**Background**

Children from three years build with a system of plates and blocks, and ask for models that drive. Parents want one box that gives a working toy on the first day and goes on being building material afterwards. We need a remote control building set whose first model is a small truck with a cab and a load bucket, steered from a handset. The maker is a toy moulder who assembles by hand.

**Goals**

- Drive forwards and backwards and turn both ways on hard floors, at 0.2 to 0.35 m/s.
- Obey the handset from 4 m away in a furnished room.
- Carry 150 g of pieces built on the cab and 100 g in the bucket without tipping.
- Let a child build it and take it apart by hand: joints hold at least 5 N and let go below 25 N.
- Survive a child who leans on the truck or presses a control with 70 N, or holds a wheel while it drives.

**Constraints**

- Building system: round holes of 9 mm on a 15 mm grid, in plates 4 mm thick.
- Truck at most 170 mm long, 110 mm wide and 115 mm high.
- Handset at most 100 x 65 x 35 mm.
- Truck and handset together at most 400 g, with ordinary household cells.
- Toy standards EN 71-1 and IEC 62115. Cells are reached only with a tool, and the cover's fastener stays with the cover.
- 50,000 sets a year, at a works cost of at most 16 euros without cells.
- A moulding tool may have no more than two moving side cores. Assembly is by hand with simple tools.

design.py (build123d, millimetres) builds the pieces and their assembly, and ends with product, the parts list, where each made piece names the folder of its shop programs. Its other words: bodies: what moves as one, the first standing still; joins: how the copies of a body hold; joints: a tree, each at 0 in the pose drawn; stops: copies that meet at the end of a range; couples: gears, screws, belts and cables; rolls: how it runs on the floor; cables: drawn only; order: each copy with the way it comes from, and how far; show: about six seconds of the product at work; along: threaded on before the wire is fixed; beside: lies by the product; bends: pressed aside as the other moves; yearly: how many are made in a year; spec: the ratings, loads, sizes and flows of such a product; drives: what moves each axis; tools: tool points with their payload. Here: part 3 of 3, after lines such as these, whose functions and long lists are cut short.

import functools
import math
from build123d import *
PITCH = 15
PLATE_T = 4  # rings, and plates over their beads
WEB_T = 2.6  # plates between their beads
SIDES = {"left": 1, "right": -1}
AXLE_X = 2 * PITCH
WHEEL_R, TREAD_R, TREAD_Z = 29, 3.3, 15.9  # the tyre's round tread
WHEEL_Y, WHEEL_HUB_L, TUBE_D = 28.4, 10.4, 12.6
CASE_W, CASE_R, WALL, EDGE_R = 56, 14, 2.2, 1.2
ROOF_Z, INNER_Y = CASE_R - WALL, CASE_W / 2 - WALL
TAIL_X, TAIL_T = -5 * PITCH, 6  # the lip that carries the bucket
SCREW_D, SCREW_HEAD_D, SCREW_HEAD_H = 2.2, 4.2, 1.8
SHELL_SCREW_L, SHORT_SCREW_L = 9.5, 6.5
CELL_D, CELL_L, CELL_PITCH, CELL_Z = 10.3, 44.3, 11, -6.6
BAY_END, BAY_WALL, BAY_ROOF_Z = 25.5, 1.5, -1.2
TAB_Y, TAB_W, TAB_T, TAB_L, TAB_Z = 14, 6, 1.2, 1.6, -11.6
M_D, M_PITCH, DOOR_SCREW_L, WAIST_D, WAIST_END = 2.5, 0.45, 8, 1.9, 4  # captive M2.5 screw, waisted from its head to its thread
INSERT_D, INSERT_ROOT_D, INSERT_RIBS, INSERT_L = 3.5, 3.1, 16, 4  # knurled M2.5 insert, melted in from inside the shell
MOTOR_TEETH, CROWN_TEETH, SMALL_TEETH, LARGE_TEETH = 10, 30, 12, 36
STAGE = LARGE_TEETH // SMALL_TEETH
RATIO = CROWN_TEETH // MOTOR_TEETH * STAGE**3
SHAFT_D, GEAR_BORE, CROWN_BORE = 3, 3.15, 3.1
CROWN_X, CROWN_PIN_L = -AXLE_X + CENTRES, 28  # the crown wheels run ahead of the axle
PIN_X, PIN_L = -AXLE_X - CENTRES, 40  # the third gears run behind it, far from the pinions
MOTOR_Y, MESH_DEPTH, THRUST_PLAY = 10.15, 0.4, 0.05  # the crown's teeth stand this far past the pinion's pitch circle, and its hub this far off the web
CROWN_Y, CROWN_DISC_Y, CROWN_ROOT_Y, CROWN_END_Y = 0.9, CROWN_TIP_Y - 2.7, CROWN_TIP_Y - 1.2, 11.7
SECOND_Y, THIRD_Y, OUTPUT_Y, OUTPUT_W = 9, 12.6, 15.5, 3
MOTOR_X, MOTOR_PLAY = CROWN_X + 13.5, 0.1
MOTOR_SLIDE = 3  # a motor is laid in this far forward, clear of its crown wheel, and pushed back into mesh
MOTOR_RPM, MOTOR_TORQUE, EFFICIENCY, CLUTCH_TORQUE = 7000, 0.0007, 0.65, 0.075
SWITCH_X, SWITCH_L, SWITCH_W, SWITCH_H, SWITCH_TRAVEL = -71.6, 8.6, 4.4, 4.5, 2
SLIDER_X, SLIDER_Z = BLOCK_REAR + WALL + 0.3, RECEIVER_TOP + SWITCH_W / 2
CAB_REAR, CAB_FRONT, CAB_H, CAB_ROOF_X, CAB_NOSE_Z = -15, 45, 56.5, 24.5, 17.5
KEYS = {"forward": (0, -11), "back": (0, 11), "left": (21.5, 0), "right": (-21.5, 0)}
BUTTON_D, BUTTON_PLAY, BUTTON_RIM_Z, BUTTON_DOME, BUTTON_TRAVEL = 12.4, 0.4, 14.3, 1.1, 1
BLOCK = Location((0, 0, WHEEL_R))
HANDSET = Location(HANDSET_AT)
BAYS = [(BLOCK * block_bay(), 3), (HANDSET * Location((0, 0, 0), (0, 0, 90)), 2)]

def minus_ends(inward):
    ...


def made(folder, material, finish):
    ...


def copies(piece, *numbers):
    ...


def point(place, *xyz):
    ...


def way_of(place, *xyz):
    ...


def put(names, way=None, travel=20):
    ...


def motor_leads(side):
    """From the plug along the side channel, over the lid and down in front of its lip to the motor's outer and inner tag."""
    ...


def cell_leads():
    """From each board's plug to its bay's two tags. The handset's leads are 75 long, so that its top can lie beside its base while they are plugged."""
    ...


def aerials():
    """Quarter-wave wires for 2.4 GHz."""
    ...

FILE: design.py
def drive_side(name, side, n):
    """The bodies, joints and gear couples of one side; n is the number of its copies."""
    hinges = {f"{name} rear wheel": (-AXLE_X, WHEEL_Y, [f"{piece}-{n}" for piece in ("Rear wheel", "Tyre", "Hub", "Output shaft", "Output gear", "Clutch ring", "Clutch spring")]),
              f"{name} front wheel": (AXLE_X, WHEEL_Y + WHEEL_HUB_L / 2, [f"Front wheel-{n}"]),
              f"{name} third gear": (PIN_X, THIRD_Y, [f"Compound gear-{n + 2}"]),
              f"{name} second gear": (-AXLE_X, SECOND_Y, [f"Compound gear-{n}"]),
              f"{name} crown": (CROWN_X, CROWN_ROOT_Y, [f"Crown wheel-{n}"])}
    bodies = {body: pieces for body, (_, _, pieces) in hinges.items()} | {f"{name} motor": [f"Motor shaft-{n}", f"Pinion-{n}"]}
    joints = [{"name": body, "type": "hinge", "on": "frame", "moves": body, "at": [x, side * y, WHEEL_R], "axis": [0, 1, 0]} for body, (x, y, _) in hinges.items()]
    joints.append({"name": f"{name} motor", "type": "hinge", "on": "frame", "moves": f"{name} motor", "at": [MOTOR_X, side * MOTOR_Y, WHEEL_R], "axis": [1, 0, 0]})
    train = [("rear wheel", f"Output gear-{n}"), ("third gear", f"Compound gear-{n + 2}"), ("second gear", f"Compound gear-{n}"), ("crown", f"Crown wheel-{n}"), ("motor", f"Pinion-{n}")]
    couples = [{"follows": f"{name} {fast}", "drive": f"{name} {slow}", "ratio": side * CROWN_TEETH / MOTOR_TEETH if fast == "motor" else -STAGE, "between": [small, large]}
               for (slow, large), (fast, small) in zip(train, train[1:])]
    return bodies, joints, couples


def side_groups(name, side, n):
    """The output shaft and the motor of one side, each built up aside."""
    out = (0, side, 0)
    return [{"group": f"{name} shaft", "steps": [put(f"Output shaft-{n}"), *[put(f"{piece}-{n}", out, 25) for piece in ("Output gear", "Clutch ring", "Clutch spring", "Hub")],
                                                 put(f"Compound gear-{n}", (0, -side, 0), 15)]},
            {"group": f"{name} motor", "steps": [put([f"Motor-{n}", f"Motor shaft-{n}"]), put(f"Pinion-{n}", (-1, 0, 0), 10), put(f"Capacitor-{n}", (1, 0, 0), 10)]}]


def door_steps(door_copy, n, bay, cells, reach):
    """The screw is clipped into the door on the bench. The door's tabs go in at a slant, and it is swung shut and screwed."""
    edge = -cells * CELL_PITCH / 2 - reach
    return [{"group": f"door {n}", "steps": [put(door_copy), put(f"Door screw-{n}", DOWN, 10), put(f"Keeper-{n}", way_of(bay, -1, 0, 0), 6)]},
            {"put": [f"@door {n}"], "turn": {"at": point(bay, edge, 0, TAB_Z), "axis": way_of(bay, 0, 1, 0), "angle": 12},
             "path": [way_of(bay, 1.9, 0, -0.4), way_of(bay, 0, 0, -20)]}]


TEAL, WHITE, YELLOW = "#00899e plastic", "#f4f4f2 plastic", "#ffb805 plastic"
POM = "acetal (POM)"
MOTOR = "small brushed DC motor 130, 6 V, 12500 rpm"
SLIDE_SWITCH = "slide switch SPDT, 8.6 x 4.4, 2 mm travel, lever 4, right angle"
HAND = 70  # newtons with which a child leans on it
PAYLOAD, BUCKET_LOAD, BUCKET_MIDDLE = 0.15, 0.1, point(BLOCK, TAIL_X + PITCH, 0, CASE_R + 2 * PLATE_T + WEB_T)
UP, DOWN = (0, 0, 1), (0, 0, -1)
HANDSET_UP, HANDSET_DOWN = way_of(HANDSET, *UP), way_of(HANDSET, *DOWN)
TRAINS = [drive_side(name, side, n) for n, (name, side) in enumerate(SIDES.items(), 1)]
BUTTONS = dict(zip(KEYS, ("Drive button-1", "Drive button-2", "Left button-1", "Right button-1")))
PLUG_SEATS = copies("Corner socket", 1, 2, 1, 2) + copies("Block top", 1, 1, 1)  # of Plug-1 to 7
SPRUNG_PLATES = ["Bridge plate-1", "Bridge plate-2", "Terminal plate-2", "Bridge plate-3", "Terminal plate-4"]  # under Cell spring-1 to 5

product = {
    "name": "Remote control building set: truck and handset",
    "yearly": 50000,
    "pieces": {
        "Block base": made("block_base", "ABS", TEAL),
        "Block top": made("block_top", "ABS", TEAL),
        "Block door": made("block_door", "ABS", TEAL),
        "Corner socket": made("corner_socket", "ABS", TEAL),
        "Cab": made("cab", "ABS", "#e00a10 plastic"),
        "Bucket": made("bucket", "ABS", YELLOW),
        "Front wheel": made("front_wheel", "ABS", WHITE),
        "Rear wheel": made("rear_wheel", "ABS", WHITE),
        "Tyre": made("tyre", "TPE", "#ededed plastic"),
        "Plug": made("plug", "HDPE", "#5c5a5b plastic"),
        "Headlamp ring": made("ring", "ABS", YELLOW),
        "Spacer ring": made("ring", "ABS", "#1c1b1d plastic"),
        "Gearbox base": made("gearbox_base", "ABS", "dark grey plastic"),
        "Gearbox lid": made("gearbox_lid", "ABS", "dark grey plastic"),
        "Pinion": made("pinion", POM, WHITE),
        "Crown wheel": made("crown_wheel", POM, WHITE),
        "Compound gear": made("compound_gear", POM, WHITE),
        "Output gear": made("output_gear", POM, WHITE),
        "Clutch ring": made("clutch_ring", "PA6", WHITE),
        "Hub": made("hub", POM, WHITE),
        "Output shaft": made("output_shaft", "bolt steel 23MnB4", "nickel"),
        "Clutch spring": made("clutch_spring", "stainless steel 304", "stainless steel"),
        "Receiver board": made("receiver_board", "FR4", "green plastic"),
        "Slider": made("slider", "ABS", WHITE),
        "Handset base": made("handset_base", "ABS", TEAL),
        "Handset top": made("handset_top", "ABS", TEAL),
        "Handset door": made("handset_door", "ABS", TEAL),
        "Socket": made("socket", "ABS", TEAL),
        "Drive button": made("drive_button", "ABS", WHITE),
        "Left button": made("left_button", "ABS", WHITE),
        "Right button": made("right_button", "ABS", WHITE),
        "Key mat": made("key_mat", "silicone", "light grey plastic"),
        "Sender board": made("sender_board", "FR4", "green plastic"),
        "Terminal plate": made("terminal_plate", "steel DC01", "nickel"),
        "Bridge plate": made("bridge_plate", "steel DC01", "nickel"),
        "Cell spring": made("cell_spring", "spring steel", "nickel"),
        "Motor": {"bought": MOTOR, "material": "steel", "finish": "zinc steel", "grams": 16.6},
        "Motor shaft": {"bought": MOTOR, "material": "steel", "finish": "steel", "grams": 0.27},
        "Capacitor": {"bought": "axial ceramic capacitor 100 nF 50 V", "material": "ceramic", "finish": "#c98a2c plastic", "grams": 0.1},
        "Gear pin": {"bought": f"ISO2338 {SHAFT_D}x{PIN_L}"},
        "Crown pin": {"bought": f"ISO2338 {SHAFT_D}x{CROWN_PIN_L}"},
        "Switch": {"bought": SLIDE_SWITCH, "material": "zinc steel", "finish": "zinc steel", "grams": 0.37},
        "Switch lever": {"bought": SLIDE_SWITCH, "material": "pom", "finish": "black plastic", "grams": 0.04},
        "Jack": {"bought": "JST PH header S2B-PH-K, 2 way, 2 A", "material": "PA6", "finish": "#efe9d8 plastic", "grams": 0.2},
        "Lead plug": {"bought": "JST PH plug PHR-2, 2 way, 2 A", "material": "PA6", "finish": "#efe9d8 plastic", "grams": 0.1},
        "Cell": {"bought": "CELL AAA", "grams": 11.5},
        "Shell screw": {"bought": f"TAPPING {SCREW_D}x{SHELL_SCREW_L}"},
        "Short screw": {"bought": f"TAPPING {SCREW_D}x{SHORT_SCREW_L}"},
        "Door screw": {"bought": f"captive countersunk socket screw M{M_D} x {DOOR_SCREW_L}, waist {WAIST_D}", "material": "steel", "finish": "blackened steel", "grams": 0.33,
                       "threads": [{"male": True, "d": M_D, "pitch": M_PITCH, "from": [0, 0, -WAIST_END], "to": [0, 0, -DOOR_SCREW_L]}]},
        "Insert": {"bought": f"INSERT M{M_D}x{INSERT_L}"},
        "Keeper": {"bought": f"DIN6799 {WAIST_D}"},
    },
    "bodies": {"frame": ["Block base-1"], **TRAINS[0][0], **TRAINS[1][0], "power slider": ["Switch lever-1", "Slider-1"],
               **{f"{key} button": [copy] for key, copy in BUTTONS.items()}},
    "joins": [
        *[[f"Plug-{plug}", seat, "press"] for plug, seat in enumerate(PLUG_SEATS, 1)],
        *[[piece, f"Plug-{plug}", "press"] for piece, plug in (("Headlamp ring-1", 3), ("Headlamp ring-2", 4), ("Cab-1", 5), ("Bucket-1", 6), ("Bucket-1", 7))],
        *[[f"Spacer ring-{ring}", f"Plug-{plug}", "press"] for ring, plug in enumerate((5, 6, 7, 6, 7), 1)],
        *[[f"{a}-{n}", f"{b}-{n}", "press"] for n in (1, 2) for a, b in (("Pinion", "Motor shaft"), ("Hub", "Output shaft"))],
        *[[f"Rear wheel-{n}", f"Hub-{n}", "snap"] for n in (1, 2)],
        *[[f"Capacitor-{n}", f"Motor-{n}", "solder"] for n in (1, 2)],
        # The plates' barbs bite into their slots; the knurled inserts are melted in
        *[[plate, "Block base-1", "press"] for plate in copies("Terminal plate", 1, 2) + copies("Bridge plate", 1, 2) + ["Insert-1"]],
        *[[plate, "Handset base-1", "press"] for plate in copies("Terminal plate", 3, 4) + ["Bridge plate-3", "Insert-2"]],
        *[[f"Cell spring-{n}", plate, "solder"] for n, plate in enumerate(SPRUNG_PLATES, 1)],
        *[[f"Jack-{n}", board, "solder"] for n, board in enumerate(copies("Receiver board", 1, 1, 1) + ["Sender board-1"], 1)],
        *[[f"Lead plug-{n}", f"Jack-{n}", "press"] for n in (1, 2, 3, 4)],  # held by its contacts and a detent, and pulled by hand
        *[[piece, f"Plug-{plug}", "snap"] for piece, plug in (("Front wheel-1", 1), ("Front wheel-2", 2), ("Cab-1", 5), ("Bucket-1", 6), ("Bucket-1", 7), *zip(PLUG_SEATS, range(1, 8)))],
        *[[f"Keeper-{n}", f"Door screw-{n}", "snap"] for n in (1, 2)],
        ["Switch-1", "Receiver board-1", "solder"],
    ],
    "joints": [
        *TRAINS[0][1], *TRAINS[1][1],
        {"name": "power slider", "type": "slide", "on": "frame", "moves": "power slider", "at": point(BLOCK, SLIDER_X, SWITCH_TRAVEL / 2, SLIDER_Z), "axis": [0, -1, 0],
         "range": [0, SWITCH_TRAVEL]},
        *[{"name": f"{key} button", "type": "slide", "on": "frame", "moves": f"{key} button", "at": point(HANDSET, *spot, ROOF_Z), "axis": HANDSET_DOWN, "range": [0, BUTTON_TRAVEL]}
          for key, spot in KEYS.items()],
    ],
    "stops": [*[{"joint": "power slider", "at": at, "between": ["Switch lever-1", "Switch-1"]} for at in (0, SWITCH_TRAVEL)],
              *[{"joint": f"{key} button", "at": at, "between": [copy, other]} for key, copy in BUTTONS.items()
                for at, other in ((0, "Handset top-1"), (BUTTON_TRAVEL, "Sender board-1"))]],
    "bends": [["Key mat-1", copy] for copy in BUTTONS.values()],
    "couples": [*TRAINS[0][2], *TRAINS[1][2]],
    "drives": [{"joint": f"{name} rear wheel", "by": [f"Motor-{n}", f"Motor shaft-{n}"], "rated": round(MOTOR_TORQUE * RATIO * EFFICIENCY, 3), "peak": CLUTCH_TORQUE,
                "speed": round(6 * MOTOR_RPM / RATIO)} for n, name in enumerate(SIDES, 1)],
    "rolls": {"along": [1, 0, 0], "wheels": [[f"{name} {end} wheel", f"{piece}-{n}"] for n, name in enumerate(SIDES, 1) for end, piece in (("front", "Front wheel"), ("rear", "Tyre"))]},
    "tools": [{"on": "Cab-1", "at": point(BLOCK, 0, 0, CASE_R + PLATE_T + CAB_H), "payload_kg": PAYLOAD},  # pieces built on the roof
              {"on": "Bucket-1", "at": BUCKET_MIDDLE, "payload_kg": BUCKET_LOAD}],  # a heaped bucket; the nose lifts at 0.18 kg
    "beside": ["Handset base-1", "Bridge plate-3", "Insert-2", *copies("Terminal plate", 3, 4), *copies("Cell spring", 4, 5)],
    # Supply of the block: three AAA cells, 4.5 V, 0.5 A running and 1.3 A with both motors stalled, by the red and black leads to J1.
    #   Resettable fuse F1 (1.1 A), Q2 against reversed cells and Q1, which the slide switch works, feed the 4.5 V rail; sliding it off cuts both drives.
    #   Regulator U4 gives 3.3 V, 20 mA to the radio U3 (white aerial) and the controller U2.
    #   Motor driver U5 has two bridges with dead time, a brake and a thermal cut-out, each limited to 0.9 A; a motor stalls at 0.65 A.
    #   Left motor: bridge A, by J2 and a yellow and a blue lead. Right motor: bridge B, by J3 and the like.
    #   The controller ramps each start and reversal over 0.3 s, reads the currents at R2 and R3, and stops a motor that draws over 0.35 A for 2 s.
    # Supply of the handset: its own two AAA cells, 3 V, 15 mA, by the red and black leads to its J1, through Q1 against reversed cells and the resettable fuse F1 (0.1 A).
    #   The four keys go to inputs of its controller.
    "cables": [*motor_leads(1), *motor_leads(-1), *cell_leads(), *aerials()],
    "order": [
        *[group for n, (name, side) in enumerate(SIDES.items(), 1) for group in side_groups(name, side, n)],
        *[{"group": group, "steps": [put(pin), *[put(gear, (0, side, 0), 25) for gear, side in zip(gears, SIDES.values())]]}
          for group, pin, gears in (("crown wheels", "Crown pin-1", copies("Crown wheel", 1, 2)), ("third gears", "Gear pin-1", copies("Compound gear", 3, 4)))],

        # One set at a time is laid in the base's seats, gripped by the outer faces of its loose gears, whose spur teeth roll into mesh while all can still turn freely.
        # The motors come last: each is laid against the base's bar and pushed back along its cradles, so that its pinion enters the crown wheel's teeth end on.
        # Teeth, journals and clutches get 0.3 g of silicone grease before the lid goes on, whose lip locks the motors.
        {"group": "gearbox", "steps": [put("Gearbox base-1"), *[put(f"@{name} shaft", UP) for name in SIDES], put("@third gears", UP), put("@crown wheels", UP),
                                       *[{"put": [f"@{name} motor"], "path": [[MOTOR_SLIDE, 0, 0], [0, 0, 20]]} for name in SIDES],
                                       put("Gearbox lid-1", UP), put(copies("Short screw", 1, 2, 3), UP)]},
        {"group": "receiver", "steps": [put("Receiver board-1"), put(copies("Jack", 1, 2, 3), UP, 8), put(["Switch-1", "Switch lever-1"], UP, 8), put("Slider-1", (-1, 0, 0), 8)]},
        *[{"group": f"minus contact {n}", "steps": [put(plate), put(f"Cell spring-{n}", way_of(place, 0, 0, 1), 5)]}
          for n, (plate, place) in enumerate(zip(SPRUNG_PLATES, minus_ends(0)), 1)],
        put("Block base-1"),
        put("Insert-1", UP),
        put("Terminal plate-1", DOWN), *[put(f"@minus contact {n}", DOWN) for n in (1, 2, 3)],  # the leads are soldered to the tags now, while the base is empty
        put("@receiver", UP), put(copies("Short screw", 4, 5), UP),
        put("@gearbox", UP, 30), put(copies("Corner socket", 1, 2), UP),
        {"put": ["Lead plug-1"], "path": [[0, 5, 0], [0, 0, 15]]}, {"put": copies("Lead plug", 2, 3), "path": [[4.7, 0, 0], [0, 0, 15]]},
        put("Block top-1", UP), put(copies("Shell screw", 1, 2, 3, 4), DOWN, 25),
        put(copies("Cell", 1, 2, 3), DOWN), *door_steps("Block door-1", 1, *BAYS[0], 0),
        *[step for n, side in enumerate(SIDES.values(), 1) for step in (
            {"group": f"rear wheel {n}", "steps": [put(f"Rear wheel-{n}"), put(f"Tyre-{n}", (0, side, 0), 10)]},
            put(f"@rear wheel {n}", (0, side, 0)), put(f"Plug-{n}", (0, side, 0)), put(f"Front wheel-{n}", (0, side, 0)))],
        put(copies("Plug", 3, 4), (1, 0, 0)), put(copies("Headlamp ring", 1, 2), (1, 0, 0)),
        put(copies("Plug", 5, 6, 7), UP), put(copies("Spacer ring", 1, 2, 3), UP), put(copies("Spacer ring", 4, 5), UP),
        put("Cab-1", UP), put("Bucket-1", UP),
        {"group": "sender", "steps": [put("Sender board-1"), put("Jack-4", HANDSET_DOWN, 8)]},
        # The top lies on its face beside the base, whose leads are soldered on first; they are plugged, and the top is turned over onto it.
        {"group": "keypad", "steps": [put("Handset top-1"), put(list(BUTTONS.values()), HANDSET_DOWN), put("Key mat-1", HANDSET_DOWN), put("@sender", HANDSET_DOWN),
                                      put(copies("Short screw", 6, 7, 8, 9), HANDSET_DOWN), {"put": ["Lead plug-4"], "path": [way_of(HANDSET, -5, 0, 0), way_of(HANDSET, 0, 0, -15)]}]},
        {"group": "handset", "steps": [put("Handset base-1"), put("Terminal plate-3", HANDSET_DOWN), put("@minus contact 4", HANDSET_DOWN), put("@minus contact 5", HANDSET_DOWN), put("Insert-2", HANDSET_UP),
                                       put(copies("Corner socket", 3, 4, 5, 6) + copies("Socket", 1, 2), HANDSET_UP), put("@keypad", HANDSET_UP), put(copies("Shell screw", 5, 6, 7, 8), HANDSET_DOWN, 25),
                                       put(copies("Cell", 4, 5), HANDSET_DOWN), *door_steps("Handset door-1", 2, *BAYS[1], BAY_WALL)]},
        put("@handset", HANDSET_UP),
    ],
    "show": [
        {"move": {"power slider": SWITCH_TRAVEL}, "seconds": 0.4},
        {"move": {"forward button": BUTTON_TRAVEL}, "seconds": 0.3},
        {"move": {"roll": 450}, "seconds": 2.2},
        {"move": {"forward button": 0, "back button": BUTTON_TRAVEL}, "seconds": 0.3},
        {"move": {"roll": 0}, "seconds": 2.2},
        {"move": {"back button": 0}, "seconds": 0.2},
        {"move": {"power slider": 0}, "seconds": 0.4},
    ],
    # volts is the truck's; the handset has 3 V
    "spec": {"grams": 320, "volts": 4.5,
             "loads": [{"on": "Cab-1", "newtons": 10 * PAYLOAD, "way": list(DOWN)}, {"on": "Bucket-1", "newtons": 10 * BUCKET_LOAD, "way": list(DOWN), "at": BUCKET_MIDDLE},
                       {"on": "Block top-1", "newtons": HAND, "way": list(DOWN), "at": point(BLOCK, 0, 0, CASE_R)},
                       {"joint": "left button", "newtons": HAND}, {"joint": "left rear wheel", "newton_metres": CLUTCH_TORQUE}]},
}
